We sell large stud blocks for young children under our own brand and have them made under contract. For next season we need a building-block robot made out of a police car, for children of three and over.

1. Volume is 100,000 a year. The blocks come loose; a child builds the robot and pulls it apart by hand, without tools.
2. It must fit our block range: hollow studs at 16 mm pitch, 10 mm across, 4 mm high, with an 8 mm bore. Bricks are 16 mm high and plates 8 mm.
3. It must read as a police car that has stood up, with the car's front, glass, mudguards and light bar in plain sight.
4. It has two arms that end in wheels. The arms swing all the way round by hand and stay where they are put. The wheels spin freely.
5. Built, and in any pose, it is at most 220 mm wide, 140 mm deep and 150 mm high, and weighs no more than 250 g.
6. One press of 3 N or less on the light bar starts red and blue flashes and a siren, which stop by themselves. The press must not knock the robot over.
7. One set of batteries gives at least 1,000 plays of 10 seconds or more. An adult can change them.
8. Nothing breaks when a child leans on the light bar with 70 N, or pulls at the battery cover with 50 N.
9. Picked up by its light bar, the robot stays in one piece.
10. It meets EN 71-1, EN 62115 and ASTM F963 for this age.
11. This is a mid-priced toy. Cost matters, but the fit of the blocks and their surface come first.

# The design

**What the brief fixes**

The grid comes with the range. A brick is as high as the pitch, so studs can point sideways and still land on the grid. That lets a car's front hang on a robot's chest.

Three loads size the structure: 70 N down on the light bar, 50 N on the battery cover, and a lift by the light bar (0.19 kg x 9.81 = 1.9 N). The mass limit rules out solid blocks: a solid torso alone would weigh over 50 g (63.8 x 31.8 x 24 mm at 1.05 g/cm³). All blocks are therefore shells, most with 1.5 mm walls.

**Choices that shape the robot**

| Question | Taken | Alternative | Why it loses |
|---|---|---|---|
| Torso | one block with studs on its front and a pivot on each side | stacked plain bricks | no face to carry the bumper or arms |
| Wheels | behind the forearm, axle square to the shoulder line | on the arm's end, axle along that line | swinging the arm would only turn the wheel, so no pose shows |
| Tyre | 41.2 mm | 52 mm | inner edge at 76 - 26 = 50 mm from the centre; the mudguards reach 51 |
| Feet | 1 x 4 bricks | 1 x 2 bricks | the press would fall 9.6 mm behind them |
| Batteries | three LR41 cells in the light bar | AAA cells in the torso | wires would cross blocks that a child pulls apart |
| | | one 20 mm lithium coin | too wide to lie in a 16.4 mm bar; 3 V barely lights a blue LED |
| Button | the bar's whole cover | a separate small button | one more moulding and a small target |

**Stacking a car upright**

Feet, legs, torso and cab make seven 16 mm courses, 112 mm to the roof's top. The 17.3 mm light bar brings it to 129.3 mm.

The torso and the back block behind it are 32 mm high at their ends and 24 mm in the middle. A collar brick and the tail plate sink into that middle. The collar, mirrors and lower mudguards together carry the windscreen. The tail plate carries a short plate. On this and the lower mudguards sit the upper ones, which carry the cab's back wall. The roof bridges windscreen and back wall.

The 1 x 4 brick serves three times, as both feet and the cab wall. The 1 x 2 also serves three times, as both legs and the collar.

**Studs that hold but let go**

Ribs on a block's side walls grip each stud with 0.07 mm interference on the diameter. Tubes and the ribs in round ends are too stiff to press, so they only guide, with 0.02 mm play. I estimate 12 N to pull off a 1 x 2 brick and 27 N for the roof, still to be tested. The price is gripping faces held to 0.02 mm, which needs a moulder used to block work.

**Arms that stay where they are put**

The wheel's axis lies 43.8 mm out from the torso, too far for a 4 mm stud that is turned all day. The shoulder is a hollow pivot, 10 mm across and 9.5 mm long. A slit tube in the cone-shaped upper arm springs on it with 0.06 mm interference, and two beaded fingers snap into its groove.

| Joint | Needed | Available |
|---|---|---|
| Shoulder | under 6 N·mm (22 g arm, 0.22 N x 26.5 mm) | about 60 N·mm of friction, estimated |
| Elbow | the same | about 110 N·mm, estimated |
| Wheel | free spin | 0.25 mm play on a 4.5 mm axle, 0.3 mm end play |

The square flange sweeps a radius of 19.2 mm, and the mudguards stand 20 mm above the axis. Shoulder and elbow turn about the same line, so the arms swing but do not bend.

**A light bar that is its own button**

The cover moves 0.4 mm down onto the base's rim; the switch clicks after 0.2 mm. Beyond that the rim takes the force, not the switch. One board carries switch, piezo sounder, controller and an LED under each lens; the last two are not drawn. Two spring contacts are soldered to it, so there are no cables.

At 4 mA average, 30 mAh lasts 7.5 hours, or 1,800 plays of 15 seconds. The controller then powers down, so no main switch is needed.

The battery door is on the underside, hidden while the bar is on the roof. One end lies on a ledge; a captive M2 screw holds the other. The door is a channel. With 50 N midway over the 20.4 mm span and free ends, bending would be 255 N·mm: 35 MPa on the outer face (7.3 mm³) but 62 MPa on the rails' edges (4.1 mm³), against about 40 for ABS. A solid pad round the screw holds that end square, which cuts the midspan bending by 3/8 and leaves 39 MPa on the rails, in compression. That is still too close for ABS, so the door is moulded in PC, which yields at about 60 MPa.

Two slit spigots grip the roof's hollow studs in their bores, with an estimated 8 N against the 1.9 N lift.

**Materials and processes**

At 100,000 a year all plastic pieces are injection moulded and self-coloured.

| Pieces | Material | Process and what it asks |
|---|---|---|
| Bricks, plates, tile, chest plate, bumper, mirrors, mudguards, roof | ABS | two-part moulds; 0.5° draft, but straight lands where studs grip |
| Torso, back block | ABS | the same, with slides for sideways studs and pivot bores |
| Upper arms | ABS | drawn along the axis; steel behind the beaded fingers withdraws first |
| Hubs, rims | ABS | moulded; slides form the tyre's seat |
| Windscreen, forearms, lenses | PC, clear or tinted | polished moulds; slides for windscreen and forearms |
| Tyres | TPE | moulded 0.7 mm small, stretched on |
| Light bar base, cover | ABS | two-part moulds |
| Battery door | PC | two-part mould |
| Axles | C10C steel, nickel plated | cold headed, end knurled |
| Contacts | 301 spring steel | stamped, plated |
| Board | FR4 | etched, surface mounted |

Switch, sounder, cells, screws, clip and nut are bought.

**Building and battery changes**

The factory presses each axle through its hub into the rim, stretches on the tyre, and closes the light bar with two screws from below. The child builds from the feet up: legs, torso and back block, chest and bumper, upper arms, mudguards, windscreen, cab, roof and light bar, then forearms and wheels. To change cells, an adult pulls off the bar, loosens one screw and swings the door out.

**Check against the brief**

1. Hand building: no tools needed; pull-off forces to be tested.
2. Range fit: met on the grid; grip to be tested.
3. Police car look: met; bumper, windscreen, mudguards, mirrors and light bar all show.
4. Arms: full swing met, 0.8 mm under the mudguards and 0.3 mm beside the chest plate; holding a pose to be tested. Wheels: met by their clearances.
5. Size: met, 193 x 119 x 129 mm with the arms at their worst. Mass: about 190 g, to be weighed.
6. Press: 1.5 N at the cover's middle (1.2 N switch x 22.4/18). **Missed near the red lens**: within 9 mm of that end it takes over 3 N, and at the very end the cover lands before the switch clicks. At the blue lens the click is borderline. Two lighter switches in parallel, of about 0.6 N each and one near each end of the cover, must replace the single one: pressed together they take 1.2 N (2 x 0.6 N), or 2.3 N with the finger 4 mm off the centre line, where the cover's long edge lands first (1.2 N x 8.2/4.2). Switches that light have still to be found, their room beside the cells and the sounder has to be worked out, and presses closer to the long edges are to be tested. The model below still has the single switch, and must not be released until that is changed. Tipping: met at the middle, 6.4 mm inside the feet's rear ends. The cover's rear edge overhangs them by 1.8 mm; to be tested. Flashes and siren, and that they stop by themselves: to be tested.
7. Battery life: not shown yet. Nominal charge gives 1,800 plays, but an LR41 yields less at 4 mA, and the blue LED fades before the cells are empty. The usable charge at that drain has to be measured on real cells. Changing them: met, an adult loosens one captive screw.
8. 70 N: to be tested. The cover bears on the base's rim at under 1 MPa, but the base's rear wall overhangs the roof, the blocks part at the hips before 70 N is reached, and the slotted top is unproven. The stress in that wall and top has still to be worked out. Whether parting counts as breaking must be asked of the buyer; if it does, the hips must reach further back. 50 N: to be tested; 39 MPa on the door's rails would leave ABS no margin. A broken door would let a child reach and swallow the cells, so it is moulded in PC, which yields at about 60 MPa, 1.5 times that stress, and costs a little more than ABS. Without the pad's help the rails would reach 62 MPa, so it is the PC door that has to pass the 50 N pull. How squarely the pad holds, and the stress round the screw's hole, which then takes up to 191 N·mm (3/16 x 50 N x 20.4 mm), must be calculated before release.
9. Lift by the light bar: to be tested. The estimated 8 N is ample for a straight lift, but the robot's weight hangs ahead of the bar and tends to peel it off. That moment has to be set against the spigots' grip first.
10. Standards: to be tested. Small pieces need the warning for children under 36 months.
11. Cost: not costed; there are 23 moulded shapes, to be priced before release. Surface: to be judged on the first mouldings.

Weak spots; I accept all but the first, which stays open (point 8):
- The press lies 9.6 mm behind the legs, so from about 30 N, by estimate, the blocks part at the hips. They can be pressed together again.
- Lifted by one wheel, the robot may lever its forearm off.
- The shoulder usually turns before the elbow.

design.py (build123d, millimetres) builds the pieces and their assembly, and ends with product, the parts list, where each made piece names the folder of its shop programs. Its other words: bodies: what moves as one, the first standing still; joins: how the copies of a body hold; joints: a tree, each at 0 in the pose drawn; flexible: thin and springy; stops: copies that meet at the end of a range; followers: pushed along until they touch; order: each copy with the way it comes from, and how far; show: about six seconds of the product at work; yearly: how many are made in a year; spec: the ratings, loads, sizes and flows of such a product; turn: leaves its place by turning. Part 1 of 2:

FILE: design.py
"""Block robot from a police car set: moulded blocks on a stud grid, two posable arms with wheels, and a light bar with siren.

The set is for children of three and over. It has small parts, so its box carries the warning for children under 36 months.
"""

import math
from functools import cache

from build123d import *


# The block system
PITCH = 16
BRICK = 16  # height of a brick
PLATE = 8  # height of a plate
GAP = 0.2  # between neighbouring blocks
CORNER = (PITCH - GAP) / 2
WALL = 1.5
THIN = 1.2  # top wall of low blocks, and the light bar's wall
EDGE = 0.6  # radius of touchable edges
SOFT_EDGE = 1  # the same on the white blocks
DRAFT = 0.5
LEAN = math.tan(math.radians(DRAFT))
STUD_D, STUD_H, STUD_BORE, STUD_EDGE = 10, 4, 8, 0.3
TIGHT = 0.07  # interference on a stud's diameter; the moulds hold gripping faces to 0.02
ROUND_TIGHT = 0.06  # the same in round sockets, which give less than a brick's walls
ROUND_EASE = 0.1  # play on a stud's diameter at every other rib of the elbow
EASE = 0.02  # play on a stud's diameter at the tubes and in a block's round ends, which are too stiff to press
GRIP, ROUND_GRIP, GUIDE = (STUD_D - TIGHT) / 2, (STUD_D - ROUND_TIGHT) / 2, (STUD_D + EASE) / 2
RIB = 1.1  # ribs, webs and tubes under a block
LEAD_IN = 0.3
LAND, STUD_TAPER = 2.8, 0.05  # so far up, studs and what grips them are straight; then they narrow

# The stack, from the floor up; rows of studs run along x, and row 0 is the front one
SIDE = 1.5 * PITCH  # outer column of studs
HIP_Z = 2 * BRICK
TORSO_LOW = BRICK + PLATE
TORSO_HIGH = 2 * BRICK
NECK_Z = HIP_Z + TORSO_HIGH
CAB_Z = NECK_Z + PLATE
SCREEN_H = 2 * BRICK
ROOF_Z = CAB_Z + SCREEN_H
BAR_Z = ROOF_Z + PLATE
FACE_STUD_Z = 8  # studs on the torso's front and back, over its foot
SHOULDER_STUD_Z = 12
THRUST_D = 12.5  # land at the root of the shoulder's pivot
PIVOT_L, PIVOT_BORE = 9.5, 7
BEAD, BEAD_Z, BEAD_FLANKS = 0.25, (1.3, 1.7), (30, 55)  # the cone's catch: height, its crest from the mouth, degrees going on and coming off
FINGER_W, FINGER_L, SLIT = 4.4, 11, 1

# Bumper, back tile and roof
BUMPER_SLOPE = [(-17, 4.3), (-8, 6.3), (4, 7.5)]  # across the face, depth
BUMPER_BAR, BUMPER_CROWN, BUMPER_STEP = 12, 1, 0.3
TILE_H = 5.4
ROOF_FLAT, ROOF_FRONT = 10, (-25, 4.6)  # the top is flat behind the first, and falls to the second

# Mirror
MIRROR_IN, MIRROR_OUT, MIRROR_H, MIRROR_T, MIRROR_R = 10, 23.5, 20.5, 7.6, 4
MIRROR_SWEEP = 3
MIRROR_NOTCH = 2.2  # height of the arch where the coring opens through the lower corner

# Fin
FIN_OUT, FIN_T = 35, 1.6
FIN_ARCH = [(-16.5, 2.3), (-13, 4.5), (-7, 6.2), (0, 6.8), (8, 6.3), (16.5, 3.7)]  # along the fin, height of its top
FIN_CORNERS = 8, 2
FIN_WEB, FIN_LOBE, FIN_BLEND = 14, (2.5, 5.5), 0.5

# Windscreen
SCREEN_FRONT = [(0, -15.9), (11, -12.8), (22, -6), (32, 0.8), (40, 6.6)]  # height, y of the glass
SCREEN_SLOPES = (0.02, 1), (0.73, 1)
SCREEN_BACK, SCREEN_LIP, SCREEN_FLOOR, SCREEN_EAR_R = 11.2, 13.4, 6, 3

# Arm
CONE_L, CONE_ROOT, CONE_TIP, CONE_WALL = 31, 26.4, 15.8, 1.2
ELBOW_REACH = 12.8  # cone's tip to the barrel's axis
ELBOW_SOCKET_D, ELBOW_SOCKET_L, ELBOW_NECK = 14.4, 6.1, (12, 8)
ELBOW_HOLE, ELBOW_RECESS, ELBOW_RIBS, FLUTES, FLUTE_DEEP = 4.2, 1, 8, 24, 0.2
ARM_DROOP = 15  # the wheels hang so far below the shoulders
SHOULDER_Z = HIP_Z + SHOULDER_STUD_Z
SHOULDER_X = 2 * PITCH + GAP  # the land keeps the turning flange 0.3 off the chest plate
ELBOW_X = SHOULDER_X + CONE_L + ELBOW_REACH

# Wheel
HUB_D, HUB_L = 15.6, 16
WHEEL_W, WHEEL_BACK = 15, 26.5  # width; middle plane behind the elbow's centre
RIM_D, RIM_LIP, RIM_SINK, RIM_WALL, WELL_D = 32, 1.4, 0.6, 1.3, 22
WELL_BLEND = 2
RIM_SEAT_D, RIM_FLANGE, RIM_RIBS = 29.6, 1.4, 6
END_PLAY = 0.3
WELL_FLOOR = WHEEL_BACK - BRICK / 2 - HUB_L - END_PLAY
AXLE_D, AXLE_PLAY, AXLE_HEAD = 4.5, 0.25, (7, 1.2)
AXLE_SEAT, AXLE_TIGHT, AXLE_POINT, RIM_BOSS_D = 8.2, 0.05, 0.5, 8  # the knurled end in the rim's blind boss
AXLE_L = HUB_L + END_PLAY + AXLE_SEAT  # under the head
TYRE_D, TYRE_SIDE, TYRE_SHOULDER = 41.2, (16.7, 18.4), (20.3, 5)
TYRE_STRETCH, TYRE_PLAY = 0.7, 0.05  # the beads are drawn as moulded, so much smaller than their seat
TYRE_HOLLOW = 18, 4  # radius and half width of the channel inside
TREAD_GROOVES, TREAD_PITCH, TREAD_W, TREAD_DEEP = 4, 1.7, 0.8, 0.6
NOTCHES, NOTCH_W, NOTCH_LONG, NOTCH_SHORT, SIDE_MARKS = 36, 1.1, 3.8, 5.5, 6

# Light bar: z = 0 on the roof
BAR_SET_BACK = 1.5  # behind the roof's studs
BOX_L, BOX_W, BOX_SHOULDER, BOX_CROWN = 36, 16.4, 14.8, 17.3
SEAM_Z, SEAM = 5.3, 0.4  # the cover is the siren's button, and the seam is its stroke
END_Z, END_X = 2.2, 24.5  # underside of the end plates, centre of their round
LENS_W, LENS_SHOULDER, LENS_CROWN = 14.8, 8.4, 10.7
LENS_POST_D = 3.8
SLOTS, SLOT_PITCH, SLOT_SIZE = 8, 2.2, (1, 5)
FIT = 0.15  # between the mouldings
INNER = 1  # walls inside the bar
COLLAR_L, COVER_LIFT = 1.4, 0.1  # the cover's collars reach so far under the lenses, and have so much play there
DECK_Z, BASE_LIP = STUD_H + GAP, 1  # the base's floor clears a full row of studs
SOCKET_D, SPIGOT_D, SPIGOT_Z, SPIGOT_SLIT = 10.1, 7.93, 0.4, 2.4
GUIDE_X, GUIDE_L = 13, 2.4  # ribs that guide the cover and carry the board
SCREW_D, SCREW_L, PILOT_D, CLEAR_D, HEAD_ROOM = 1.7, 6, 1.45, 2, 3.6
CELL_D, CELL_H, CELLS = 7.9, 3.6, 3  # IEC LR41, which is 3.3 to 3.6 high
CELL_X, CELL_Y, CELL_Z = -7.3, -1.6, 9.85
POCKET_L, POCKET_W, CHAMBER_L = 15, 8.2, 11.4  # over the contacts; between the shoulders that stop the cells
POCKET_ENDS = CELL_X - POCKET_L / 2, CELL_X + POCKET_L / 2
CONTACT_T, CONTACT_W, CONTACT_TAIL, CONTACT_R = 0.15, 4, 1, 0.6
CONTACT_TOP, CONTACT_SHOULDER, CONTACT_FOOT, CONTACT_LEGS, CONTACT_BENDS = 13.1, 11.4, 6.1, (1.5, 4.7, 0.7), (90, 84, 36)
CONTACT_FREE, CONTACT_SLOT = 12, (2.4, 4.4)  # degrees that the free leaf stands further out; the slot that it is lowered through
CONTACT_X = [POCKET_ENDS[1] - CONTACT_T / 2, POCKET_ENDS[0] + CONTACT_T / 2]  # plus, minus
MARK_Y, MARK_SIZE, MARK_LINE, MARK_H = 4.9, 2.2, 0.6, 0.25  # the polarity signs beside the pocket
DOOR_T, DOOR_RAIL, DOOR_END, DOOR_CORNER, DOOR_SCREW_X = 1.6, 1.3, 10, 3, 6.4
DOOR_START, DOOR_W, DOOR_TOP = POCKET_ENDS[0] + FIT, POCKET_W - GAP, DECK_Z + DOOR_T + DOOR_RAIL
LEDGE_L, LEDGE_T = 1.6, 2  # the door's free end lies on this ledge
DOOR_THREAD, DOOR_WAIST, DOOR_HEAD, DOOR_HOLE = (2, 2.2), (1.5, 4.8), (4, 1.6), 2.2  # diameters and lengths of the captive screw
CLIP_D, CLIP_T, CLIP_MOUTH = 4, 0.4, 1.28  # DIN 6799 1.5
DOOR_PAD, CLIP_ROOM = 3.6, 4.5  # the door is solid from so far ahead of its screw; the clip's pocket in that pad
NUT_AF, NUT_H, NUT_Z, NUT_TIGHT, NUT_LEAD, NUT_BOSS_D = 4, 1.6, 9.2, 0.05, 8, 6.8  # ISO 4032 M2
BOARD_Z, BOARD_T, BOARD_SIZE, BOARD_TONGUE, BOARD_NOTCH, BOARD_CORNER = 11.8, 0.8, (33, 13), (43.4, 5), (11.8, 3.4), 0.6
BOARD_TOP = BOARD_Z + BOARD_T
TAIL_HOLE = 1.3
SOLDER_W, SOLDER_DEEP = 2.3, 0.8  # the notch in the base under each contact's solder joint
SPEAKER_AT, SPEAKER_SIZE = (11.1, 0), (9, 9, 1.9)
SWITCH_AT, SWITCH_SIZE, PLUNGER = (2 * SLOT_PITCH, 0), (2.8, 4.2, 1.4), (1.6, 0.5)  # under a bar between two slots
SWITCH_TOP = BOARD_TOP + SWITCH_SIZE[2] + PLUNGER[1]

UP = (Align.CENTER, Align.CENTER, Align.MIN)
DOWN = (Align.CENTER, Align.CENTER, Align.MAX)


def row(n):
    """The y of a row of studs."""
    return (n - 0.5) * PITCH


def cells(nx, ny):
    return [((i - (nx - 1) / 2) * PITCH, (j - (ny - 1) / 2) * PITCH) for i in range(nx) for j in range(ny)]


def at_height(places, z):
    return [(x, y, z) for x, y in places]


U_CELLS = [(x, y) for x, y in cells(4, 2) if y < 0 or abs(x) > PITCH]


# Features that all blocks share


def outline(nx, ny, inset=0):
    """The plan of a block of nx by ny studs."""
    w, d = (n * PITCH - GAP - 2 * inset for n in (nx, ny))
    with BuildSketch() as plan:
        if nx == ny == 1:
            Circle(w / 2)
        elif min(nx, ny) == 1:
            SlotOverall(max(w, d), min(w, d), rotation=0 if nx > ny else 90)
        else:
            RectangleRounded(w, d, CORNER - inset)
    return plan.sketch


@cache
def prism(nx, ny, height, inset=0, edge=0, taper=DRAFT):
    """A block's plan drawn up with draft: its outside or, inset, its room."""
    with BuildPart() as body:
        extrude(outline(nx, ny, inset), height, taper=taper)
        if edge:
            fillet(body.edges().group_by(Axis.Z)[-1], edge)
    return body.part


@cache
def stud():
    with BuildPart() as tube:
        Cylinder(STUD_D / 2, LAND, align=UP)
        with Locations((0, 0, LAND)):
            Cone(STUD_D / 2, STUD_D / 2 - STUD_TAPER, STUD_H - LAND, align=UP)
        fillet(tube.edges().group_by(Axis.Z)[-1], STUD_EDGE)
        Cone(STUD_BORE / 2 - 2 * STUD_H * LEAN, STUD_BORE / 2, STUD_H, align=UP, mode=Mode.SUBTRACT)
    return tube.part


@cache
def grip_rib(depth, grip=GRIP):
    """A rib from the wall to a stud at the origin, hollowed to bear on its whole width: a lead-in, a straight land, then draft."""
    with BuildPart() as rib:
        add(web(grip - GAP, CORNER, 0, depth))
        with BuildSketch(Plane.YZ):
            Polygon((0, 0), (grip + LEAD_IN, 0), (grip, LEAD_IN), (grip, LAND), (grip - (depth - LAND) * LEAN, depth), (0, depth), align=None)
        revolve(axis=Axis.Z, mode=Mode.SUBTRACT)
    return rib.part


@cache
def grip_tube(outer, inner, depth):
    """A tube that grips studs outside or in its bore, at its stated size halfway up their land."""
    flank = [(-LEAD_IN / 3, 0), *[((z - LAND / 2) * LEAN, z) for z in (LEAD_IN, depth)]]
    with BuildPart() as tube:
        with BuildSketch(Plane.XZ):
            Polygon(*[(outer + r, z) for r, z in flank], *[(inner - r, z) for r, z in reversed(flank)], align=None)
        revolve(axis=Axis.Z)
    return tube.part


@cache
def web(start, end, low, high):
    """A thin rib along x that thickens upward."""
    with BuildPart() as rib:
        for z in (low, high):
            with BuildSketch(Plane.XY.offset(z)):
                with Locations(((start + end) / 2, 0)):
                    Rectangle(end - start + 2 * (z - low) * LEAN, RIB + 2 * (z - low) * LEAN)
        loft(ruled=True)
    return rib.part


def socketed(room, places, tubes=True):
    """The room under a block, less what holds a stud at each place: ribs on the walls grip it, and the ribs in round ends and the tubes between the studs guide it."""
    depth, half = room.bounding_box().max.Z + 1, PITCH / 2
    ways = {0: (PITCH, 0), 90: (0, PITCH), 180: (-PITCH, 0), 270: (0, -PITCH)}
    ribs = {GRIP: [], GUIDE: []}
    for x, y in places:
        walls = [turn for turn, (dx, dy) in ways.items() if (x + dx, y + dy) not in places]
        ends = (0, 180) if {90, 270} <= set(walls) else (90, 270) if {0, 180} <= set(walls) else ()
        for turn in walls:
            ribs[GUIDE if turn in ends else GRIP].append(Location((x, y, 0), (0, 0, turn)))
    fours = [(x + half, y + half) for x, y in places if {(x + PITCH, y), (x, y + PITCH), (x + PITCH, y + PITCH)} <= set(places)]
    pairs = [Location((x + dx / 2, y + dy / 2, 0), (0, 0, turn + 90)) for x, y in places for turn, (dx, dy) in ways.items() if turn < 180 and (x + dx, y + dy) in places]
    with BuildPart() as under:
        add(room)
        for radius, spots in ribs.items():
            if spots:
                with Locations(spots):
                    add(grip_rib(depth, radius), mode=Mode.SUBTRACT)
        if fours and tubes:
            with Locations(fours):
                add(grip_tube(half * math.sqrt(2) - GUIDE, GRIP, depth), mode=Mode.SUBTRACT)
        elif pairs and tubes:
            with Locations(pairs):
                add(grip_tube(half - GUIDE, half - GUIDE - RIB, depth), mode=Mode.SUBTRACT)
                add(web(half - GUIDE - RIB / 2, CORNER, RIB, depth), mode=Mode.SUBTRACT)
    return under.part


def block(nx, ny, height):
    """A plain brick or plate."""
    with BuildPart() as piece:
        add(prism(nx, ny, height, edge=EDGE))
        add(socketed(prism(nx, ny, height - WALL, WALL), cells(nx, ny)), mode=Mode.SUBTRACT)
        with Locations(at_height(cells(nx, ny), height)):
            add(stud())
    return piece.part


def saddle(rows):
    """A block four studs wide whose ends stand a plate higher than its middle, with two studs on its -y face."""
    rise, ceiling = TORSO_HIGH - TORSO_LOW, TORSO_LOW - WALL
    with BuildPart() as room:
        add(prism(4, rows, ceiling, WALL))
        with Locations((0, 0, ceiling)), PolarLocations(-SIDE, 2):
            add(prism(1, rows, rise, WALL + ceiling * LEAN + GAP / 2))
    face = Plane.XZ.offset((rows * PITCH - GAP) / 2)
    with BuildPart() as piece:
        add(prism(4, rows, TORSO_LOW))
        with Locations((0, 0, TORSO_LOW)), PolarLocations(-SIDE, 2):
            add(prism(1, rows, rise, TORSO_LOW * LEAN, EDGE, 2 * DRAFT))
        with Locations([(x, y, TORSO_HIGH if abs(x) > PITCH else TORSO_LOW) for x, y in cells(4, rows)]):
            add(stud())
        with Locations([face.location * Location((x, FACE_STUD_Z)) for x, _ in cells(2, 1)]):
            Cylinder(STUD_D / 2, WALL / 2, align=DOWN)
            add(stud())
        add(socketed(room.part, cells(4, rows)), mode=Mode.SUBTRACT)
    return piece.part


# Legs and torso


@cache
def make_long_brick():
    """1 x 4: the feet, and the cab's back wall."""
    return block(4, 1, BRICK)


@cache
def make_short_brick():
    """1 x 2: the legs, and the collar under the windscreen."""
    return block(2, 1, BRICK)


def bead(radius, more=0):
    """The section of the shoulder's catch as (r, z), standing in from a radius; with more, that of its groove."""
    (low, high), crest = BEAD_Z, radius - BEAD
    on, off = (2 * BEAD / math.tan(math.radians(flank)) for flank in BEAD_FLANKS)
    return [(radius + BEAD, low - on - more), (crest, low - more), (crest, high + more), (radius + BEAD, high + off + more)]


def pivot():
    """The shoulder's hollow shaft, as tapered as the cone's tube, with a groove for the cone's catch"""
    root, tip = (STUD_D / 2 - (z - LAND / 2) * LEAN for z in (0, PIVOT_L))
    with BuildPart() as shaft:
        with BuildSketch(Plane.XZ) as section:
            Polygon((PIVOT_BORE / 2, -WALL / 2), (root, -WALL / 2), (root, 0), (tip, PIVOT_L), (PIVOT_BORE / 2 + PIVOT_L * LEAN, PIVOT_L), align=None)
            chamfer(section.vertices().group_by(Axis.Y)[-1].sort_by(Axis.X)[-1], LEAD_IN)
            Polygon(*bead(ROUND_GRIP, GAP / 4), align=None, mode=Mode.SUBTRACT)
        revolve(axis=Axis.Z)
    return shaft.part


def thrust_land():
    """The pad round the pivot at +x. It runs down to the skirt and leans back both ways from the pivot's axis"""
    low, high, fall = 0, SHOULDER_STUD_Z + THRUST_D, SHOULDER_STUD_Z * LEAN
    with BuildPart() as land:
        with BuildSketch(Plane.YZ.offset(SHOULDER_X)):
            with Locations((0, SHOULDER_STUD_Z)):
                Circle(THRUST_D / 2)
                Rectangle(THRUST_D, SHOULDER_STUD_Z, align=(Align.CENTER, Align.MAX))
        extrude(amount=-WALL / 2)
        with BuildSketch(Plane.XZ):
            Polygon((SIDE, low), (SHOULDER_X - fall, low), (SHOULDER_X, SHOULDER_STUD_Z), (SHOULDER_X - fall, high), (SIDE, high), align=None)
        extrude(amount=THRUST_D, both=True, mode=Mode.INTERSECT)
    return land.part


@cache
def make_torso():
    with BuildPart() as torso:
        add(saddle(2))
        with PolarLocations(0, 2):
            add(thrust_land())
            with Locations(Location((SHOULDER_X, 0, SHOULDER_STUD_Z), (0, 90, 0))):
                add(pivot())
    return torso.part


@cache
def make_back_block():
    """The torso's section one row deep."""
    return saddle(1)


@cache
def make_tail_plate():
    """2 x 4."""
    return block(2, 4, PLATE)


@cache
def make_short_plate():
    """1 x 2: it stands on the tail plate and carries the upper fins under the cab's back wall"""
    return block(2, 1, PLATE)


@cache
def make_back_tile():
    """1 x 4 without studs."""
    with BuildPart() as tile:
        add(prism(4, 1, TILE_H, edge=SOFT_EDGE))
        add(socketed(prism(4, 1, TILE_H - THIN, WALL), cells(4, 1)), mode=Mode.SUBTRACT)
    return tile.part


def u_outline(inset=0):
    with BuildSketch() as plan:
        with Locations((0, row(0))):
            add(outline(4, 1, inset))
        with Locations((SIDE, 0), (-SIDE, 0)):
            add(outline(1, 2, inset))
        fillet([v for v in plan.vertices() if abs(v.X) < SIDE - 1 and abs(v.Y) < 2], SOFT_EDGE + inset)
    return plan.sketch


@cache
def make_chest_plate():
    """A plate shaped like a U."""
    with BuildPart() as room:
        extrude(u_outline(WALL), PLATE - WALL, taper=DRAFT)
    with BuildPart() as plate:
        extrude(u_outline(), PLATE, taper=DRAFT)
        fillet(plate.edges().group_by(Axis.Z)[-1], EDGE)
        add(socketed(room.part, U_CELLS), mode=Mode.SUBTRACT)
        with Locations(at_height(U_CELLS, PLATE)):
            add(stud())
    return plate.part


def bumper_body(side=0, top=0):
    """The sloping apron and its raised, crowned bar; with side and top walls taken off, the room inside."""
    slope = [(y, z - top) for y, z in BUMPER_SLOPE]
    with BuildPart() as apron:
        add(prism(4, 2, BRICK, side))
        with BuildSketch(Plane.YZ.offset(-3 * PITCH)):
            with BuildLine():
                Spline(*slope, (PITCH + 1, slope[-1][1]), tangents=((1, 0.27), (1, 0)))
                Polyline((PITCH + 1, slope[-1][1]), (PITCH + 1, BRICK), (slope[0][0], BRICK), slope[0])
            make_face()
        extrude(amount=6 * PITCH, mode=Mode.SUBTRACT)
        if not side:
            fillet(apron.faces().sort_by(Axis.Z)[-1].edges(), SOFT_EDGE)
    ends = [(s * 2 * PITCH, BUMPER_BAR - top) for s in (-1, 1)]
    with BuildPart() as bar:
        add(prism(4, 1, BRICK, side + BUMPER_STEP))
        with BuildSketch(Plane.XZ):
            with BuildLine():
                ThreePointArc(ends[0], (0, BUMPER_BAR + BUMPER_CROWN - top), ends[1])
                Polyline(ends[1], (2 * PITCH, BRICK), (-2 * PITCH, BRICK), ends[0])
            make_face()
        extrude(amount=PITCH, both=True, mode=Mode.SUBTRACT)
        if not side:
            fillet(bar.faces().sort_by(Axis.Z)[-1].edges(), SOFT_EDGE)
    with BuildPart() as body:
        add(apron.part)
        with Locations((0, row(1))):
            add(bar.part)
    return body.part


@cache
def make_bumper():
    with BuildPart() as bumper:
        add(bumper_body())
        add(socketed(bumper_body(WALL, THIN), cells(4, 2)), mode=Mode.SUBTRACT)
    return bumper.part


def paddle(inset=0):
    """The mirror's arm and upright; inset, the slot that cores it out from below."""
    root, arm, top = CORNER - WALL / 2 + inset if inset else GRIP, PLATE - GAP - inset, MIRROR_H - inset
    inner, outer, low, half = MIRROR_IN + inset, MIRROR_OUT - inset, -MIRROR_R * bool(inset), MIRROR_T / 2 - inset
    with BuildPart() as body:
        with BuildSketch(Plane.XZ) as side:
            Polygon((root, low), (outer, low), (outer - (top - low) * LEAN, top), (inner + (top - arm) * LEAN, top), (inner, arm), (root + (arm - low) * LEAN, arm), align=None)
            fillet(side.vertices().group_by(Axis.Y)[-1], MIRROR_R - inset)
            if not inset:
                fillet(side.vertices().sort_by(Axis.X)[-1], MIRROR_R)
        extrude(amount=half, both=True)
        draft(body.faces().filter_by(Axis.Y), Plane.XY, DRAFT)
        if not inset:
            rims = [e for f in body.faces().sort_by(Axis.Y)[::len(body.faces()) - 1] for e in f.edges()]
            fillet([e for e in rims if e.center().X > inner - GAP], EDGE)
    return body.part


@cache
def make_mirror():
    with BuildPart() as piece:
        add(prism(1, 1, PLATE, edge=EDGE))
        add(paddle())
        fillet([e for e in piece.edges(Select.NEW) if e.bounding_box().size.Z > PLATE / 2], EDGE)  # the blend into the plate
        add(paddle(WALL), mode=Mode.SUBTRACT)
        with BuildSketch(Plane.YZ.offset(MIRROR_OUT)):
            RectangleRounded(MIRROR_T - 2 * (WALL + GAP / 2), 2 * MIRROR_NOTCH, SOFT_EDGE)
        extrude(amount=-MIRROR_R, mode=Mode.SUBTRACT)
        add(socketed(prism(1, 1, PLATE - WALL, WALL), cells(1, 1)), mode=Mode.SUBTRACT)
        with Locations((0, 0, PLATE)):
            add(stud())
    return piece.part


def under_arch(drop, start):
    """All that lies under the fin's top, lowered by drop, from start outward."""
    arch = [(y, z - drop) for y, z in FIN_ARCH]
    with BuildPart() as body:
        with BuildSketch(Plane.YZ.offset(start)):
            with BuildLine():
                Spline(*arch)
                Polyline(arch[-1], (arch[-1][0], -1), (arch[0][0], -1), arch[0])
            make_face()
        extrude(amount=FIN_OUT + 1 - start)
    return body.part


@cache
def fin_wing():
    """The wing, still solid down to the plate's foot."""
    root = PITCH - GAP / 2
    with BuildPart() as wing:
        with BuildSketch() as plan:
            Polygon((CORNER, -FIN_WEB), (root, -FIN_WEB), (root, -root), (FIN_OUT, -root), (FIN_OUT, root), (root, root), (root, FIN_WEB), (CORNER, FIN_WEB), align=None)
            for corner, radius in zip(plan.vertices().group_by(Axis.X)[-1].sort_by(Axis.Y), FIN_CORNERS):
                fillet(corner, radius)
        extrude(amount=PLATE, taper=DRAFT)
        add(under_arch(0, 0), mode=Mode.INTERSECT)
        fillet([e for e in wing.faces().sort_by(Axis.Z)[-1].edges() if e.center().X > root + 1], EDGE)
    return wing.part


@cache
def make_fin():
    """A mudguard on a 2 x 2 plate."""
    root = PITCH - GAP / 2
    with BuildPart() as below:
        add(under_arch(FIN_T, root + GAP))
        draft(below.faces().sort_by(Axis.X)[0], Plane.XY, 4 * DRAFT)
        for y in (-PITCH, PITCH):  # a lobe stays under each end of the root
            with BuildSketch(Plane.XZ.offset(y)) as lobe:
                Polygon((root, 0), (root + FIN_LOBE[0], 0), (root + FIN_LOBE[1], FIN_LOBE[0]), (root + FIN_LOBE[1] + 1, PLATE), (root, PLATE), align=None)
                fillet(lobe.vertices().group_by(Axis.Y)[0].sort_by(Axis.X)[-1], FIN_LOBE[0])
            extrude(amount=PITCH - FIN_WEB, both=True, mode=Mode.SUBTRACT)
    with BuildPart() as fin:
        add(fin_wing())
        add(prism(2, 2, PLATE, edge=EDGE))
        fillet([e for e in fin.edges(Select.NEW) if e.bounding_box().size.Y > PITCH / 4 and e.center().Z > PLATE / 2], FIN_BLEND)
        add(below.part, mode=Mode.SUBTRACT)
        add(socketed(prism(2, 2, PLATE - WALL, WALL), cells(2, 2)), mode=Mode.SUBTRACT)
        with Locations(at_height(cells(2, 2), PLATE)):
            add(stud())
    return fin.part


# Cab


def glass(inset, back):
    """The windscreen's outside or, inset, the room behind it, which widens toward the back."""
    curve = [(y + inset * (1 + z / SCREEN_H / 4), z) for z, y in SCREEN_FRONT]
    half, flare = 2 * PITCH - GAP / 2 - inset, 3 * PITCH * LEAN * bool(inset)
    with BuildPart() as body:
        with BuildSketch(Plane.YZ):
            with BuildLine():
                Spline(*curve, tangents=SCREEN_SLOPES)
                Polyline(curve[-1], (back, curve[-1][1]), (back, 0), curve[0])
            make_face()
        extrude(amount=3 * PITCH, both=True)
        with BuildSketch():
            Polygon((flare - half, -2 * PITCH), (half - flare, -2 * PITCH), (half, PITCH + 2), (-half, PITCH + 2), align=None)
        extrude(amount=2 * SCREEN_H, taper=DRAFT, mode=Mode.INTERSECT)
        fillet([e for e in body.edges() if e.geom_type != GeomType.LINE and e.bounding_box().size.Z > 1 and e.center().Y < 0], CORNER - inset)
        split(bisect_by=Plane.XY.offset(SCREEN_H), keep=Keep.BOTTOM)
    return body.part


def screen_foot(inset=0):
    """The plan of the windscreen's foot: one row of studs, and an ear on each outer stud of the next."""
    x, ear, y = 2 * PITCH - GAP - inset, PITCH + GAP / 2 + inset, PITCH - GAP / 2 - inset
    front, notch = -y + LEAD_IN * bool(inset), -GAP / 2 - inset
    with BuildSketch() as plan:
        Polygon((-x, front), (x, front), (x, y), (ear + GAP, y), (ear, notch), (-ear, notch), (-ear - GAP, y), (-x, y), align=None)
        if inset:
            fillet(plan.vertices().group_by(Axis.Y)[1], inset)
        fillet(plan.vertices().group_by(Axis.Y)[-1], SCREEN_EAR_R - inset)
        fillet(plan.vertices().group_by(Axis.Y)[0], CORNER - inset)
    return plan.sketch


@cache
def make_windscreen():
    with BuildPart() as room:
        add(glass(WALL, PITCH + 1))
        with BuildSketch(Plane.YZ):  # floor and ceiling, with draft toward the back
            rise = 2 * PITCH * LEAN
            Polygon((-PITCH, SCREEN_FLOOR + rise), (PITCH + 1, SCREEN_FLOOR), (PITCH + 1, SCREEN_H - WALL), (-PITCH, SCREEN_H - WALL - rise), align=None)
        extrude(amount=2 * PITCH, both=True, mode=Mode.INTERSECT)
    with BuildPart() as under:
        extrude(screen_foot(WALL), SCREEN_FLOOR - WALL, taper=DRAFT)
    with BuildPart() as ears:
        extrude(screen_foot(), SCREEN_FLOOR + GAP, taper=DRAFT)
        split(bisect_by=Plane.XZ, keep=Keep.BOTTOM)
    with BuildPart() as screen:
        add(glass(0, SCREEN_LIP))
        with Locations((0, SCREEN_BACK, SCREEN_H - WALL)):  # the sides end short of the top
            Box(5 * PITCH, PITCH, SCREEN_H, align=(Align.CENTER, Align.MIN, Align.MAX), mode=Mode.SUBTRACT)
        with BuildSketch():  # the notch between the ears
            Polygon((-PITCH - GAP / 2, -GAP / 2), (PITCH + GAP / 2, -GAP / 2), (PITCH + 1.5 * GAP, PITCH - GAP / 2), (-PITCH - 1.5 * GAP, PITCH - GAP / 2), align=None)
        extrude(amount=PLATE, mode=Mode.SUBTRACT)
        add(ears.part)
        add(room.part, mode=Mode.SUBTRACT)
        add(socketed(under.part, U_CELLS), mode=Mode.SUBTRACT)
        with Locations([(x, row(0), SCREEN_FLOOR - WALL / 2) for x, _ in cells(3, 1)]):  # the front tubes are cored less deep
            Cylinder(PITCH / 2 - GUIDE - RIB / 2, THIN, align=DOWN)
        with Locations([(x, row(1), SCREEN_H) for x, _ in cells(4, 1)]):  # studs in the roof
            add(stud())
    return screen.part


@cache
def make_cab_plate():
    return block(4, 1, PLATE)


def roof_body(side=0, top=0):
    flat, front = (ROOF_FLAT, PLATE - top), (ROOF_FRONT[0], ROOF_FRONT[1] - top)
    with BuildPart() as body:
        add(prism(4, 3, BRICK, side))
        with BuildSketch(Plane.YZ):
            with BuildLine():
                TangentArc(flat, front, tangent=(-1, 0))
                Polyline(front, (front[0], BRICK), (2 * PITCH, BRICK), (2 * PITCH, flat[1]), flat)
            make_face()
        extrude(amount=3 * PITCH, both=True, mode=Mode.SUBTRACT)
        if not side:
            fillet([e for e in body.edges() if e.bounding_box().min.Z > 1 and e.length < 3 * PITCH + 1], EDGE)
    return body.part


@cache
def make_roof():
    with BuildPart() as roof:
        add(roof_body())
        add(socketed(roof_body(WALL, THIN), cells(4, 3)), mode=Mode.SUBTRACT)
        with Locations((SIDE, PITCH, PLATE), (-SIDE, PITCH, PLATE)):
            add(stud())
    return roof.part


# Arms


def shoulder_tube():
    """The cone's bush. It is slit further than the pivot reaches, so that it springs and turns stiffly on it; two fingers carry beads that snap into the pivot's groove"""
    with BuildPart() as catch:
        with BuildSketch(Plane.XZ):
            Polygon(*bead(ROUND_GRIP), align=None)
        revolve(axis=Axis.Z)
        Box(FINGER_W + SLIT, PITCH, FINGER_L, align=UP, mode=Mode.INTERSECT)
    with BuildPart() as tube:
        add(grip_tube(ROUND_GRIP + RIB, ROUND_GRIP, CONE_L))
        add(catch.part)
        with BuildSketch(Plane.XZ):
            with GridLocations(FINGER_W + SLIT, 0, 2, 1):
                Trapezoid(SLIT + 2 * FINGER_L * LEAN, FINGER_L, 90 - DRAFT, align=(Align.CENTER, Align.MIN))
        extrude(amount=PITCH, both=True, mode=Mode.SUBTRACT)
    return tube.part


@cache
def make_cone():
    """The upper arm. A tube down its middle turns on the torso's pivot"""
    taper = (CONE_ROOT - CONE_TIP) / 2 / (CONE_L - PLATE)
    low, high = PLATE - WALL, CONE_L - 1.5 * WALL
    with BuildPart() as room:
        add(prism(2, 2, low, WALL))
        with Locations((0, 0, low)):
            Cone(*(CONE_ROOT / 2 - CONE_WALL - (z - PLATE) * taper for z in (low, high)), high - low, align=UP)
        add(shoulder_tube(), mode=Mode.SUBTRACT)
    with BuildPart() as cone:
        add(prism(2, 2, PLATE, edge=SOFT_EDGE))
        with Locations((0, 0, PLATE)):
            Cone(CONE_ROOT / 2, CONE_TIP / 2, CONE_L - PLATE, align=UP)
        fillet(cone.edges().group_by(Axis.Z)[-1], SOFT_EDGE)
        fillet(cone.edges().filter_by(GeomType.CIRCLE).sort_by(SortBy.LENGTH)[-1], EDGE)  # the blend into the flange
        add(socketed(room.part, cells(2, 2), tubes=False), mode=Mode.SUBTRACT)
        with Locations((0, 0, CONE_L)):
            add(stud())
    return cone.part


def ribbed_socket(diameter, depth, ribs):
    """A round room for one stud. Every other rib grips it, and the wall springs between these; the rest only back it up."""
    with BuildPart() as room:
        Cone(diameter / 2, diameter / 2 - depth * LEAN, depth, align=UP)
        for radius, start in ((ROUND_GRIP, 0), ((STUD_D + ROUND_EASE) / 2, 360 / ribs)):
            with PolarLocations(0, ribs // 2, start_angle=start):
                add(grip_rib(depth + 1, radius), mode=Mode.SUBTRACT)
    return room.part


def flute():
    """What cuts one shallow V along the elbow's barrel; it follows the barrel's draft from the parting toward both ends."""
    with BuildPart() as cutter:
        for z in (-BRICK / 2, 0, BRICK / 2):
            root = CORNER - FLUTE_DEEP - 2 * abs(z) * LEAN
            with BuildSketch(Plane.XY.offset(z)):
                Polygon((root, 0), (root + 1, -1.5), (root + 1, 1.5), align=None)
        loft(ruled=True)
    return cutter.part


@cache
def make_elbow():
    """A fluted barrel along z, with a stud in front and a socket behind, and a second socket toward -x."""
    half, waist = BRICK / 2, CORNER - BRICK * LEAN
    with BuildPart() as elbow:
        with BuildSketch(Plane.XZ) as side:
            Polygon((0, -half), (waist, -half), (CORNER, 0), (waist, half), (0, half), align=None)
            fillet(side.vertices().group_by(Axis.Y)[-1].sort_by(Axis.X)[-1], THIN)
        revolve(axis=Axis.Z)
        with PolarLocations(0, FLUTES * 3 // 4, start_angle=-135 + 180 / FLUTES, angular_range=270):
            add(flute(), mode=Mode.SUBTRACT)
        with Locations((0, 0, half)):
            add(stud())
            Cone(STUD_BORE / 2 - LEAD_IN, STUD_BORE / 2 - 2 * STUD_H * LEAN, ELBOW_RECESS, align=DOWN, mode=Mode.SUBTRACT)
        with BuildSketch() as cup:
            with Locations((-ELBOW_REACH, 0)):
                Rectangle(ELBOW_SOCKET_L, ELBOW_SOCKET_D / 2, align=(Align.MIN, Align.MIN))
            fillet(cup.vertices().group_by(Axis.Y)[-1].sort_by(Axis.X)[-1], SOFT_EDGE)
        revolve(axis=Axis.X)
        with BuildSketch(Plane.YZ.offset(ELBOW_SOCKET_L - ELBOW_REACH - SOFT_EDGE)):  # the neck
            SlotOverall(*ELBOW_NECK)
        extrude(amount=ELBOW_REACH - ELBOW_SOCKET_L)
        fillet([e for e in elbow.edges(Select.NEW) if e.geom_type == GeomType.BSPLINE and e.length > ELBOW_NECK[1] / 2], STUD_EDGE)  # its blend into the barrel
        with Locations((0, 0, -half)):
            add(ribbed_socket(2 * (CORNER - WALL), BRICK - ELBOW_RECESS - WALL, ELBOW_RIBS), mode=Mode.SUBTRACT)
        with Locations(Plane.YZ.offset(-ELBOW_REACH)):  # the thin cup springs between its ribs, which press on the cone's stud
            add(ribbed_socket(ELBOW_SOCKET_D - 2 * THIN, ELBOW_SOCKET_L - WALL, ELBOW_RIBS), mode=Mode.SUBTRACT)
        with Locations((0, 0, half - ELBOW_RECESS)):
            Cone(ELBOW_HOLE / 2, ELBOW_HOLE / 2 + LEAD_IN, WALL, align=DOWN, mode=Mode.SUBTRACT)
    return elbow.part


@cache
def make_hub():
    """The wheel's carrier: a stud on top, and a sleeve for the axle inside"""
    bore, depth = (AXLE_D + AXLE_PLAY) / 2, HUB_L - WALL
    with BuildPart() as hub:
        Cone(HUB_D / 2, HUB_D / 2 - HUB_L * LEAN, HUB_L, align=UP)
        fillet(hub.edges().group_by(Axis.Z)[-1], EDGE)
        Cone(HUB_D / 2 - WALL, HUB_D / 2 - WALL - depth * LEAN, depth, align=UP, mode=Mode.SUBTRACT)
        Cone(bore + THIN, bore + THIN + depth * LEAN, depth, align=UP)
        with PolarLocations(0, 4):
            add(web(bore + THIN / 2, HUB_D / 2 - WALL / 2, RIB, depth))
        Cone(bore, bore + HUB_L * LEAN, HUB_L, align=UP, mode=Mode.SUBTRACT)
        chamfer(hub.edges().filter_by(GeomType.CIRCLE).group_by(Axis.Z)[-1].sort_by(SortBy.RADIUS)[0], LEAD_IN)
        with Locations((0, 0, HUB_L)):
            add(stud())
    return hub.part


@cache
def make_rim():
    """A dished face toward the hub (+z). The tyre's seat, and the spokes and blind boss that take the axle"""
    half, seat, well = WHEEL_W / 2, RIM_SEAT_D / 2, HUB_D / 2 + LEAD_IN
    face, lip, bore, bottom = half - RIM_SINK, RIM_D / 2 - RIM_LIP, (AXLE_D - AXLE_TIGHT) / 2, WELL_FLOOR - AXLE_SEAT
    floor, inside, boss, end = WELL_FLOOR - RIM_WALL, seat - RIM_WALL, RIM_BOSS_D / 2, bottom - RIM_WALL
    with BuildPart() as rim:
        with PolarLocations(0, RIM_RIBS):
            add(web(boss - RIM_WALL / 2, seat - RIM_WALL / 2, RIM_FLANGE - half, face - RIM_WALL / 2))
        with Locations((0, 0, WELL_FLOOR - RIM_WALL / 2)):
            Cone(well + GAP, WELL_D / 2 + 2 * GAP, face - WELL_FLOOR, align=UP, mode=Mode.SUBTRACT)
        with BuildSketch(Plane.XZ) as section:
            Polygon(
                (bore + LEAD_IN, WELL_FLOOR), (well, WELL_FLOOR), (WELL_D / 2, face), (lip, face), (lip, half), (RIM_D / 2, half), (RIM_D / 2, half - RIM_FLANGE),
                (seat, half - RIM_FLANGE), (seat, RIM_FLANGE - half), (RIM_D / 2, RIM_FLANGE - half), (RIM_D / 2, -half), (inside, -half),
                (inside - WHEEL_W * LEAN, face - RIM_WALL), (WELL_D / 2 + RIM_WALL / 2, face - RIM_WALL), (well + RIM_WALL / 2, floor), (boss, floor), (boss - 2 * (floor - end) * LEAN, end),
                (0, end), (0, bottom), (bore, bottom), (bore, WELL_FLOOR - LEAD_IN), align=None)
            fillet(section.vertices().group_by(Axis.Y)[-2].sort_by(Axis.X)[0], WELL_BLEND)
            fillet(section.vertices().group_by(Axis.Y)[-1], STUD_EDGE)
            fillet(section.vertices().group_by(Axis.Y)[1].sort_by(Axis.X)[-1], SOFT_EDGE)
        revolve(axis=Axis.Z)
    return rim.part


@cache
def make_axle():
    """A headed pin. Its diamond-knurled end is pressed to the floor of the rim's boss, which sets the end play; z = 0 under the head"""
    with BuildPart() as axle:
        Cylinder(AXLE_HEAD[0] / 2, AXLE_HEAD[1], align=UP)
        Cylinder(AXLE_D / 2, AXLE_L, align=DOWN)
        chamfer(axle.edges().group_by(Axis.Z)[0], AXLE_POINT)
        chamfer(axle.edges().group_by(Axis.Z)[-1], LEAD_IN)
    return axle.part


def tread_notch(end):
    """What cuts one notch from the sidewall over the shoulder, to end beside the middle plane."""
    half, (r, z) = WHEEL_W / 2, TYRE_SHOULDER
    floor = [(r - TREAD_DEEP, z)] * (end < z) + [(r - TREAD_DEEP + (z - end) / 10, end)]
    with BuildPart() as notch:
        with BuildSketch(Plane.XZ):
            Polygon((TYRE_D, end), (TYRE_D, half + 1), (TYRE_SIDE[1] + GAP, half + 1), (TYRE_SIDE[1] + GAP, half - TREAD_DEEP - GAP), *floor, align=None)
        extrude(amount=NOTCH_W / 2, both=True)
    return notch.part


@cache
def make_tyre():
    half, bead, rebate = WHEEL_W / 2, (RIM_SEAT_D - TYRE_STRETCH) / 2, RIM_D / 2 + TYRE_PLAY
    step, (hollow, wide) = half - RIM_FLANGE - TYRE_PLAY, TYRE_HOLLOW
    with BuildPart() as side:
        with BuildSketch(Plane.XZ) as section:
            with BuildLine():
                Polyline((TYRE_D / 2, 0), (hollow, 0), (hollow, wide - WALL), (hollow - WALL, wide), (bead, wide), (bead, step), (rebate, step), (rebate, half - RIM_SINK), (TYRE_SIDE[0], half), (TYRE_SIDE[1], half))
                crown = TangentArc((TYRE_D / 2, 0), TYRE_SHOULDER, tangent=(0, 1))
                TangentArc(TYRE_SHOULDER, (TYRE_SIDE[1], half), tangent=crown % 1)
            make_face()
            with Locations([(TYRE_D / 2, (k + 0.5) * TREAD_PITCH) for k in range(TREAD_GROOVES // 2)]):
                Rectangle(2 * TREAD_DEEP, TREAD_W, mode=Mode.SUBTRACT)
        revolve(axis=Axis.Z)
        for k, end in enumerate((NOTCH_LONG, NOTCH_SHORT)):
            with PolarLocations(0, NOTCHES // 2, start_angle=(k + 0.5) * 360 / NOTCHES):
                add(tread_notch(end), mode=Mode.SUBTRACT)
        with Locations((0, 0, half)):
            with PolarLocations(sum(TYRE_SIDE) / 2, SIDE_MARKS):
                Box(TYRE_SIDE[1] - TYRE_SIDE[0] - GAP, TREAD_W, 2 * GAP)
        mirror(about=Plane.XY)
    return side.part


# Light bar


def vault(width, shoulder, crown, inset=0):
    """A section in YZ with drafted sides and an arched top."""
    half, top = width / 2 - inset, (width / 2 - inset - shoulder * LEAN, shoulder - inset / 2)
    with BuildSketch(Plane.YZ) as section:
        with BuildLine():
            Polyline((-top[0], top[1]), (-half, 0), (half, 0), top)
            ThreePointArc(top, (0, crown - inset), (-top[0], top[1]))
        make_face()
        fillet([v for v in section.vertices() if v.Y > 1], EDGE)
    return section.sketch


def lens_bar(inset, start, end):
    """A length of the lens's section along x."""
    with BuildPart() as bar:
        extrude(vault(LENS_W, LENS_SHOULDER, LENS_CROWN, inset).moved(Location((start, 0, 0))), end - start, dir=(1, 0, 0))
    return bar.part


def lens_dome(inset, start):
    """The lens's section from start to the centre of its round end."""
    centre = END_X - BOX_L / 2
    with BuildPart() as dome:
        add(lens_bar(inset, start, centre))
        half = dome.faces().sort_by(Axis.X)[-1].split(Plane.XZ, keep=Keep.TOP)
        revolve(half, Axis((centre, 0, 0), (0, 0, 1)), 180)
    return dome.part


@cache
def make_lens():
    """x = 0 at the cover's end. The post takes a screw from below."""
    post, board = SIDE - BOX_L / 2, BOARD_TOP - SEAM_Z
    with BuildPart() as room:
        add(lens_dome(THIN, 0))
        with Locations((post, 0)):
            Cone(LENS_POST_D / 2, LENS_POST_D / 2 + LENS_CROWN * LEAN, LENS_CROWN, align=UP, mode=Mode.SUBTRACT)
        add(web((BOARD_TONGUE[0] - BOX_L) / 2 - INNER + GAP, post, board, LENS_CROWN), mode=Mode.SUBTRACT)
    with BuildPart() as lens:
        add(lens_dome(0, GAP))
        add(room.part, mode=Mode.SUBTRACT)
        with Locations((post, 0)):
            Cylinder(PILOT_D / 2, LENS_CROWN - 2 * THIN, align=UP, mode=Mode.SUBTRACT)
            Cone(PILOT_D / 2 + GAP, PILOT_D / 2, LEAD_IN, align=UP, mode=Mode.SUBTRACT)
    return lens.part


@cache
def cover_body(inset=0):
    with BuildPart() as body:
        extrude(vault(BOX_W, BOX_SHOULDER - SEAM_Z, BOX_CROWN - SEAM_Z, inset), BOX_L / 2 - inset, both=True)
        draft(body.faces().filter_by(Axis.X), Plane.XY, DRAFT)
        if not inset:
            fillet([e for e in body.edges() if abs(e.center().X) > BOX_L / 4 and e.center().Z > 1], EDGE)
    return body.part


def sound_slots():
    with BuildPart() as slots:
        with BuildSketch(Plane.XY.offset(BOX_CROWN - SEAM_Z)):
            with GridLocations(SLOT_PITCH, 0, SLOTS, 1):
                SlotOverall(SLOT_SIZE[1], SLOT_SIZE[0], rotation=90)
        extrude(amount=-THIN - EDGE)
    return slots.part


@cache
def make_bar_cover():
    """z = 0 at the seam. The whole cover is the button: a rib inside stands on the switch, and a collar at each end lies under a lens"""
    collar, switch = THIN + FIT, SWITCH_TOP - SEAM_Z
    with BuildPart() as room:
        add(cover_body(THIN))
        with Locations(Location((*SWITCH_AT, 0), (0, 0, 90))):
            add(web(-SLOT_SIZE[1] / 2 - INNER / 2, SLOT_SIZE[1] / 2 + INNER / 2, switch, BOX_CROWN - SEAM_Z), mode=Mode.SUBTRACT)
    with BuildPart() as cover:
        with PolarLocations(BOX_L / 2, 2):
            add(lens_bar(collar, -THIN / 2, COLLAR_L))
        Box(2 * BOX_L, BOX_W, SEAM + FIT, align=UP, mode=Mode.SUBTRACT)
        add(cover_body())
        add(room.part, mode=Mode.SUBTRACT)
        with PolarLocations(BOX_L / 2, 2):  # an arch for each of the board's tongues
            add(lens_bar(collar + THIN, -THIN - GAP, COLLAR_L), mode=Mode.SUBTRACT)
        add(sound_slots(), mode=Mode.SUBTRACT)
    return cover.part


def cell_vault(wall, length):
    """The cells' chamber, open downward; with a wall, its outside."""
    r, flare = POCKET_W / 2 + wall, (CELL_Z - DECK_Z) * LEAN
    with BuildPart() as body:
        with BuildSketch(Plane.YZ.shift_origin((0, CELL_Y, 0)).offset(CELL_X)):
            with BuildLine():
                Polyline((-r, CELL_Z), (-r - flare, DECK_Z), (r + flare, DECK_Z), (r, CELL_Z))
                ThreePointArc((r, CELL_Z), (0, CELL_Z + r), (-r, CELL_Z))
            make_face()
        extrude(amount=length / 2, both=True)
        draft(body.faces().filter_by(Axis.X), Plane.XY.offset(CELL_Z), DRAFT)
    return body.part


def door_outline(more=0):
    with BuildSketch() as plan:
        with Locations((DOOR_START - more, CELL_Y)):
            Rectangle(DOOR_END - DOOR_START + 2 * more, DOOR_W + 2 * more, align=(Align.MIN, Align.CENTER))
        fillet(plan.vertices().group_by(Axis.X)[-1], DOOR_CORNER + more)
    return plan.sketch


def door_recess():
    with BuildPart() as recess:
        with BuildSketch(Plane.XY.offset(DECK_Z)):
            add(door_outline(FIT))
        extrude(amount=DOOR_TOP - DECK_Z, taper=DRAFT)
    return recess.part


def contact_slots():
    """The shafts that the contacts are lowered through; they widen upward."""
    with BuildPart() as slots:
        with BuildSketch(Plane.XY.offset(DOOR_TOP)):
            with Locations((CELL_X, CELL_Y)), GridLocations(POCKET_L - CONTACT_SLOT[0], 0, 2, 1):
                Rectangle(*CONTACT_SLOT)
        extrude(amount=PLATE, taper=-DRAFT)
    return slots.part


def polarity_marks():
    """A minus, a cell with its cap toward the minus, and a plus."""
    with BuildSketch() as marks:
        with Locations((CELL_X, MARK_Y)):
            with GridLocations(CHAMBER_L, 0, 2, 1):
                Rectangle(MARK_SIZE, MARK_LINE)
            with Locations((CHAMBER_L / 2, 0)):
                Rectangle(MARK_LINE, MARK_SIZE)
            Rectangle(INNER, MARK_SIZE, align=(Align.MIN, Align.CENTER))
            Rectangle(MARK_LINE, MARK_SIZE - 2 * LEAD_IN, align=(Align.MAX, Align.CENTER))
    return marks.sketch


def bar_end():
    """What stands on the end plate at +x: a lip inside the lens, and a cradle for the board's tongue."""
    lip, start = LENS_W / 2 - THIN - FIT, BOX_L / 2 + COLLAR_L + 2 * GAP
    with BuildPart() as end:
        with BuildSketch(Plane.XY.offset(SEAM_Z)):
            for r, mode in ((lip, Mode.ADD), (lip - INNER, Mode.SUBTRACT)):
                SlotCenterToCenter(2 * END_X, 2 * r, mode=mode)
            split(bisect_by=Plane.YZ.offset(start))
        extrude(amount=BASE_LIP)
        with BuildSketch(Plane.XY.offset(SEAM_Z)):
            with Locations((BOARD_TONGUE[0] / 2, 0)):
                Rectangle(THIN, BOARD_TONGUE[1] + 2 * (FIT + RIB), align=(Align.MAX, Align.CENTER))
        extrude(amount=BOARD_TOP - SEAM_Z, taper=DRAFT)
        with Locations((BOARD_TONGUE[0] / 2, 0, BOARD_Z)):
            Box(4 * THIN, BOARD_TONGUE[1] + 2 * FIT, BOARD_T, align=UP, mode=Mode.SUBTRACT)
    return end.part

@cache
def make_bar_base():
    """A skirted deck with a plate at each end."""
    rim, deck, inside = SEAM_Z - SEAM, DECK_Z + THIN, (BOX_L - 2 * THIN, BOX_W - 2 * THIN)
    lip = [size - 2 * FIT for size in inside]
    with BuildPart() as under:  # the room under the deck
        with BuildSketch():
            Rectangle(*inside)
        extrude(amount=DECK_Z, taper=DRAFT)
        chamfer(under.edges().group_by(Axis.Z)[-1], INNER - GAP)
        with Locations([(x, -BAR_SET_BACK) for x, _ in cells(2, 1)]):  # the middle studs of a full row
            Cylinder(SOCKET_D / 2 + GAP / 2, DECK_Z - LEAD_IN, align=UP)
            with Locations((0, 0, DECK_Z - LEAD_IN)):
                Cone(SOCKET_D / 2 + GAP / 2, SOCKET_D / 2 - GAP, LEAD_IN, align=UP)
    with BuildPart() as pocket:
        add(cell_vault(INNER, POCKET_L + 2 * INNER))
        split(bisect_by=Plane.XY.offset(BOARD_Z), keep=Keep.BOTTOM)
        add(cell_vault(INNER, CHAMBER_L))
    with BuildPart() as base:
        with BuildSketch(Plane.XY.offset(rim)):
            RectangleRounded(BOX_L, BOX_W, EDGE)
        extrude(amount=-rim, taper=DRAFT)
        with BuildSketch(Plane.XY.offset(SEAM_Z)):
            SlotCenterToCenter(2 * END_X, LENS_W)
        extrude(amount=END_Z - SEAM_Z, taper=DRAFT)
        with Locations((0, 0, rim)):  # the cover comes down on this rim
            Box(BOX_L + 2 * GAP, BOX_W, SEAM, align=UP, mode=Mode.SUBTRACT)
            Box(*lip, SEAM + BASE_LIP, align=UP)
        with Locations((0, 0, deck)):
            Box(*(size - 2 * INNER for size in lip), BASE_LIP, align=UP, mode=Mode.SUBTRACT)
        add(under.part, mode=Mode.SUBTRACT)
        with PolarLocations(0, 2):
            add(bar_end())
        with BuildSketch(Plane.XY.offset(deck)):  # guides for the cover, which also carry the board
            with Locations([(s * GUIDE_X, t * (lip[1] - GUIDE_L) / 2) for s, t in ((1, 1), (1, -1), (-1, 1))]):
                Rectangle(THIN, GUIDE_L)
        extrude(amount=BOARD_Z - deck, taper=DRAFT)

        add(pocket.part)
        with BuildSketch(Plane.XY.offset(DECK_Z)):  # a hood over the door's screwed end
            add(door_outline(FIT + INNER))
            split(bisect_by=Plane.YZ.offset(POCKET_ENDS[1]))
        extrude(amount=DOOR_TOP + THIN - DECK_Z, taper=DRAFT)
        with Locations((DOOR_SCREW_X, CELL_Y, DOOR_TOP)):
            Cone(NUT_BOSS_D / 2 + PLATE * LEAN, NUT_BOSS_D / 2, BOARD_Z - DOOR_TOP, align=UP)
            Cone(DOOR_HOLE / 2 + GAP / 2, DOOR_HOLE / 2 + GAP, BOARD_Z - DOOR_TOP, align=UP, mode=Mode.SUBTRACT)
        for z, depth, lead in ((NUT_Z, NUT_H, 0), (NUT_Z + NUT_H, BOARD_Z - NUT_Z - NUT_H, NUT_LEAD)):  # the nut's seat and its lead-in
            with BuildSketch(Plane.XY.offset(z)):
                with Locations((DOOR_SCREW_X, CELL_Y)):
                    RegularPolygon((NUT_AF - NUT_TIGHT) / 2, 6, major_radius=False)
            extrude(amount=depth, taper=-lead, mode=Mode.SUBTRACT)
        with BuildSketch(Plane.XY.offset(DECK_Z)):  # the ledge, tied to the skirt
            with Locations((POCKET_ENDS[0] + LEDGE_L, CELL_Y)):
                Rectangle(POCKET_ENDS[0] + LEDGE_L + inside[0] / 2 + GAP, CONTACT_SLOT[1], align=(Align.MAX, Align.CENTER))
        extrude(amount=-LEDGE_T, taper=DRAFT)
        add(door_recess(), mode=Mode.SUBTRACT)
        add(cell_vault(0, CHAMBER_L), mode=Mode.SUBTRACT)
        add(contact_slots(), mode=Mode.SUBTRACT)
        with BuildSketch(Plane.XY.offset(BOARD_Z - SOLDER_DEEP)):  # room for the solder under the board
            with Locations([(x, CELL_Y) for x in POCKET_ENDS]):
                Rectangle(2 * (INNER + GAP), SOLDER_W)
        extrude(amount=SOLDER_DEEP, taper=-DRAFT, mode=Mode.SUBTRACT)
        with BuildSketch(Plane.XY.offset(DECK_Z)):
            add(polarity_marks())
        extrude(amount=-MARK_H)

        with Locations((SIDE, -BAR_SET_BACK), (-SIDE, -BAR_SET_BACK)):  # the roof's studs stand in these sockets, and a slit spigot grips each in its bore
            Cone(SOCKET_D / 2 + DECK_Z * LEAN, SOCKET_D / 2, DECK_Z, align=UP, mode=Mode.SUBTRACT)
            add(spigot())
        with PolarLocations(SIDE, 2):  # the lenses' screws
            Cone(HEAD_ROOM / 2 + DECK_Z * LEAN, HEAD_ROOM / 2, DECK_Z, align=UP, mode=Mode.SUBTRACT)
            Cylinder(CLEAR_D / 2, SEAM_Z, align=UP, mode=Mode.SUBTRACT)
    return base.part


def spigot():
    """A tube, slit in two, that reaches down a hollow stud; it is tight near its tip, where it springs"""
    tip, root = SPIGOT_D / 2, SPIGOT_D / 2 + (DECK_Z - SPIGOT_Z) * LEAN
    with BuildPart() as tube:
        with BuildSketch(Plane.XZ) as section:
            Polygon((tip - INNER, SPIGOT_Z), (tip, SPIGOT_Z), (root, DECK_Z), (2 * tip - INNER - root, DECK_Z), align=None)
            chamfer(section.vertices().group_by(Axis.Y)[0].sort_by(Axis.X)[-1], LEAD_IN)
        revolve(axis=Axis.Z)
        with BuildSketch(Plane.XZ):
            Trapezoid(SPIGOT_SLIT, DECK_Z, 90 - DRAFT, align=(Align.CENTER, Align.MIN))
        extrude(amount=SPIGOT_D, both=True, mode=Mode.SUBTRACT)
    return tube.part


@cache
def make_cell_door():
    """A channel whose rails cradle the cells; z = 0 on its outer face. One end lies on the base's ledge at its full section; the other is a pad that bears on the base all round the screw"""
    with BuildPart() as door:
        extrude(door_outline(), DOOR_T + DOOR_RAIL)
        with Locations((DOOR_SCREW_X - DOOR_PAD, CELL_Y, DOOR_T)):
            Box(BOX_L, DOOR_W - 2 * INNER, DOOR_RAIL, align=(Align.MAX, Align.CENTER, Align.MIN), mode=Mode.SUBTRACT)
        with Locations((DOOR_SCREW_X, CELL_Y, DOOR_T)):
            Cylinder(CLIP_ROOM / 2, DOOR_RAIL, align=UP, mode=Mode.SUBTRACT)
        with BuildSketch(Plane.XZ.shift_origin((DOOR_START, 0, DOOR_T + DOOR_RAIL))):  # the rails run out in a ramp, so that the door can tilt on the ledge
            Polygon((0, 0), (0, -LEAD_IN), (LEDGE_L + GAP, 0), align=None)
            with Locations((DOOR_END - DOOR_START, 0)):  # a lead-in lets the pad swing into the recess
                Polygon((0, 0), (-EDGE, 0), (0, -EDGE), align=None)
        extrude(amount=BOX_W, both=True, mode=Mode.SUBTRACT)
        with Locations((DOOR_SCREW_X, CELL_Y)):
            Hole(DOOR_HOLE / 2)
    return door.part


def contact_path():
    """The corners of the contact's middle line, as (x, z): down from its tail, round its foot toward -x, and up again."""
    corners, turn = [(0, CONTACT_TOP), (0, CONTACT_FOOT)], 0
    for leg, bend in zip(CONTACT_LEGS, CONTACT_BENDS):
        turn -= math.radians(bend)
        corners.append((corners[-1][0] + leg * math.sin(turn), corners[-1][1] - leg * math.cos(turn)))
    return corners


@cache
def make_cell_contact():
    """A hairpin, drawn as it sits: its back bears on the pocket's end and its leaf on the cells, so that the soldered tail carries nothing"""
    with BuildPart() as contact:
        with BuildSketch(Plane.XZ):
            with BuildLine() as middle:
                FilletPolyline(*contact_path(), radius=CONTACT_R + CONTACT_T / 2)
            trace(line_width=CONTACT_T)
        extrude(amount=CONTACT_W / 2, both=True)
        with Locations([(0, s * (CONTACT_TAIL + CONTACT_W) / 2, CONTACT_SHOULDER) for s in (1, -1)]):
            Box(1, CONTACT_W, CONTACT_TOP, align=UP, mode=Mode.SUBTRACT)
    return contact.part


@cache
def make_board():
    """The bare board. It is notched round the cells' vault, and a tongue carries an LED into each lens"""
    with BuildPart() as board:
        with BuildSketch() as plan:
            Rectangle(*BOARD_SIZE)
            Rectangle(*BOARD_TONGUE)
            with Locations((CELL_X, BOARD_NOTCH[1])):
                Rectangle(BOARD_NOTCH[0], BOARD_SIZE[1], align=(Align.CENTER, Align.MAX), mode=Mode.SUBTRACT)
            fillet(plan.vertices(), BOARD_CORNER)
            with Locations([(x, CELL_Y) for x in CONTACT_X]):
                Circle(TAIL_HOLE / 2, mode=Mode.SUBTRACT)
        extrude(amount=BOARD_T)
    return board.part


# Bought parts


def make_cell():
    """IEC LR41: the can is plus, the small cap at z = 0 minus."""
    with BuildPart() as cell:
        Cylinder(CELL_D / 2 - 1, CELL_H, align=UP)
        with Locations((0, 0, LEAD_IN)):
            Cylinder(CELL_D / 2, CELL_H - LEAD_IN, align=UP)
        fillet(cell.edges().filter_by(GeomType.CIRCLE).group_by(SortBy.RADIUS)[-1], LEAD_IN)
    return cell.part


def make_speaker():
    """A piezo sounder on the board (z = 0), with a terminal at +y and -y."""
    with BuildPart() as speaker:
        Box(*SPEAKER_SIZE, align=UP)
        chamfer(speaker.edges().filter_by(Axis.Z), LEAD_IN)
        Box(3.4, SPEAKER_SIZE[1] + 2 * GAP, GAP, align=UP)  # terminals
        with Locations((-SPEAKER_SIZE[0] / 2, 0, SPEAKER_SIZE[2] - 1)):  # sound port
            Box(2, 2, 0.6, align=UP, mode=Mode.SUBTRACT)
    return speaker.part


def make_switch():
    """A tactile switch on the board (z = 0), pressed from above."""
    with BuildPart() as switch:
        Box(*SWITCH_SIZE, align=UP)
        with GridLocations(1.6, SWITCH_SIZE[1], 2, 2):  # terminals
            Box(0.6, 0.4, 0.15, align=UP)
        with Locations((0, 0, SWITCH_SIZE[2])):
            Cylinder(PLUNGER[0] / 2 + 0.03, PLUNGER[1] + SEAM, align=DOWN, mode=Mode.SUBTRACT)
    return switch.part


def make_switch_plunger():
    with BuildPart() as plunger:
        with Locations((0, 0, SWITCH_SIZE[2])):
            Cylinder(PLUNGER[0] / 2, 2 * PLUNGER[1])
    return plunger.part


def make_case_screw():
    """Pan head tapping screw; z = 0 under the head."""
    with BuildPart() as screw:
        with BuildSketch(Plane.XZ):
            Polygon((0, -SCREW_L), (0.15, -SCREW_L), (SCREW_D / 2, 1.35 - SCREW_L), (SCREW_D / 2, 0), (1.6, 0), (1.6, 0.8), (1.1, 1.4), (0, 1.4), align=None)
        revolve(axis=Axis.Z)
        with Locations((0, 0, 1.4)):  # cross recess
            with PolarLocations(0, 2, angular_range=180):
                Box(1.7, 0.4, 0.8, align=DOWN, mode=Mode.SUBTRACT)
    return screw.part
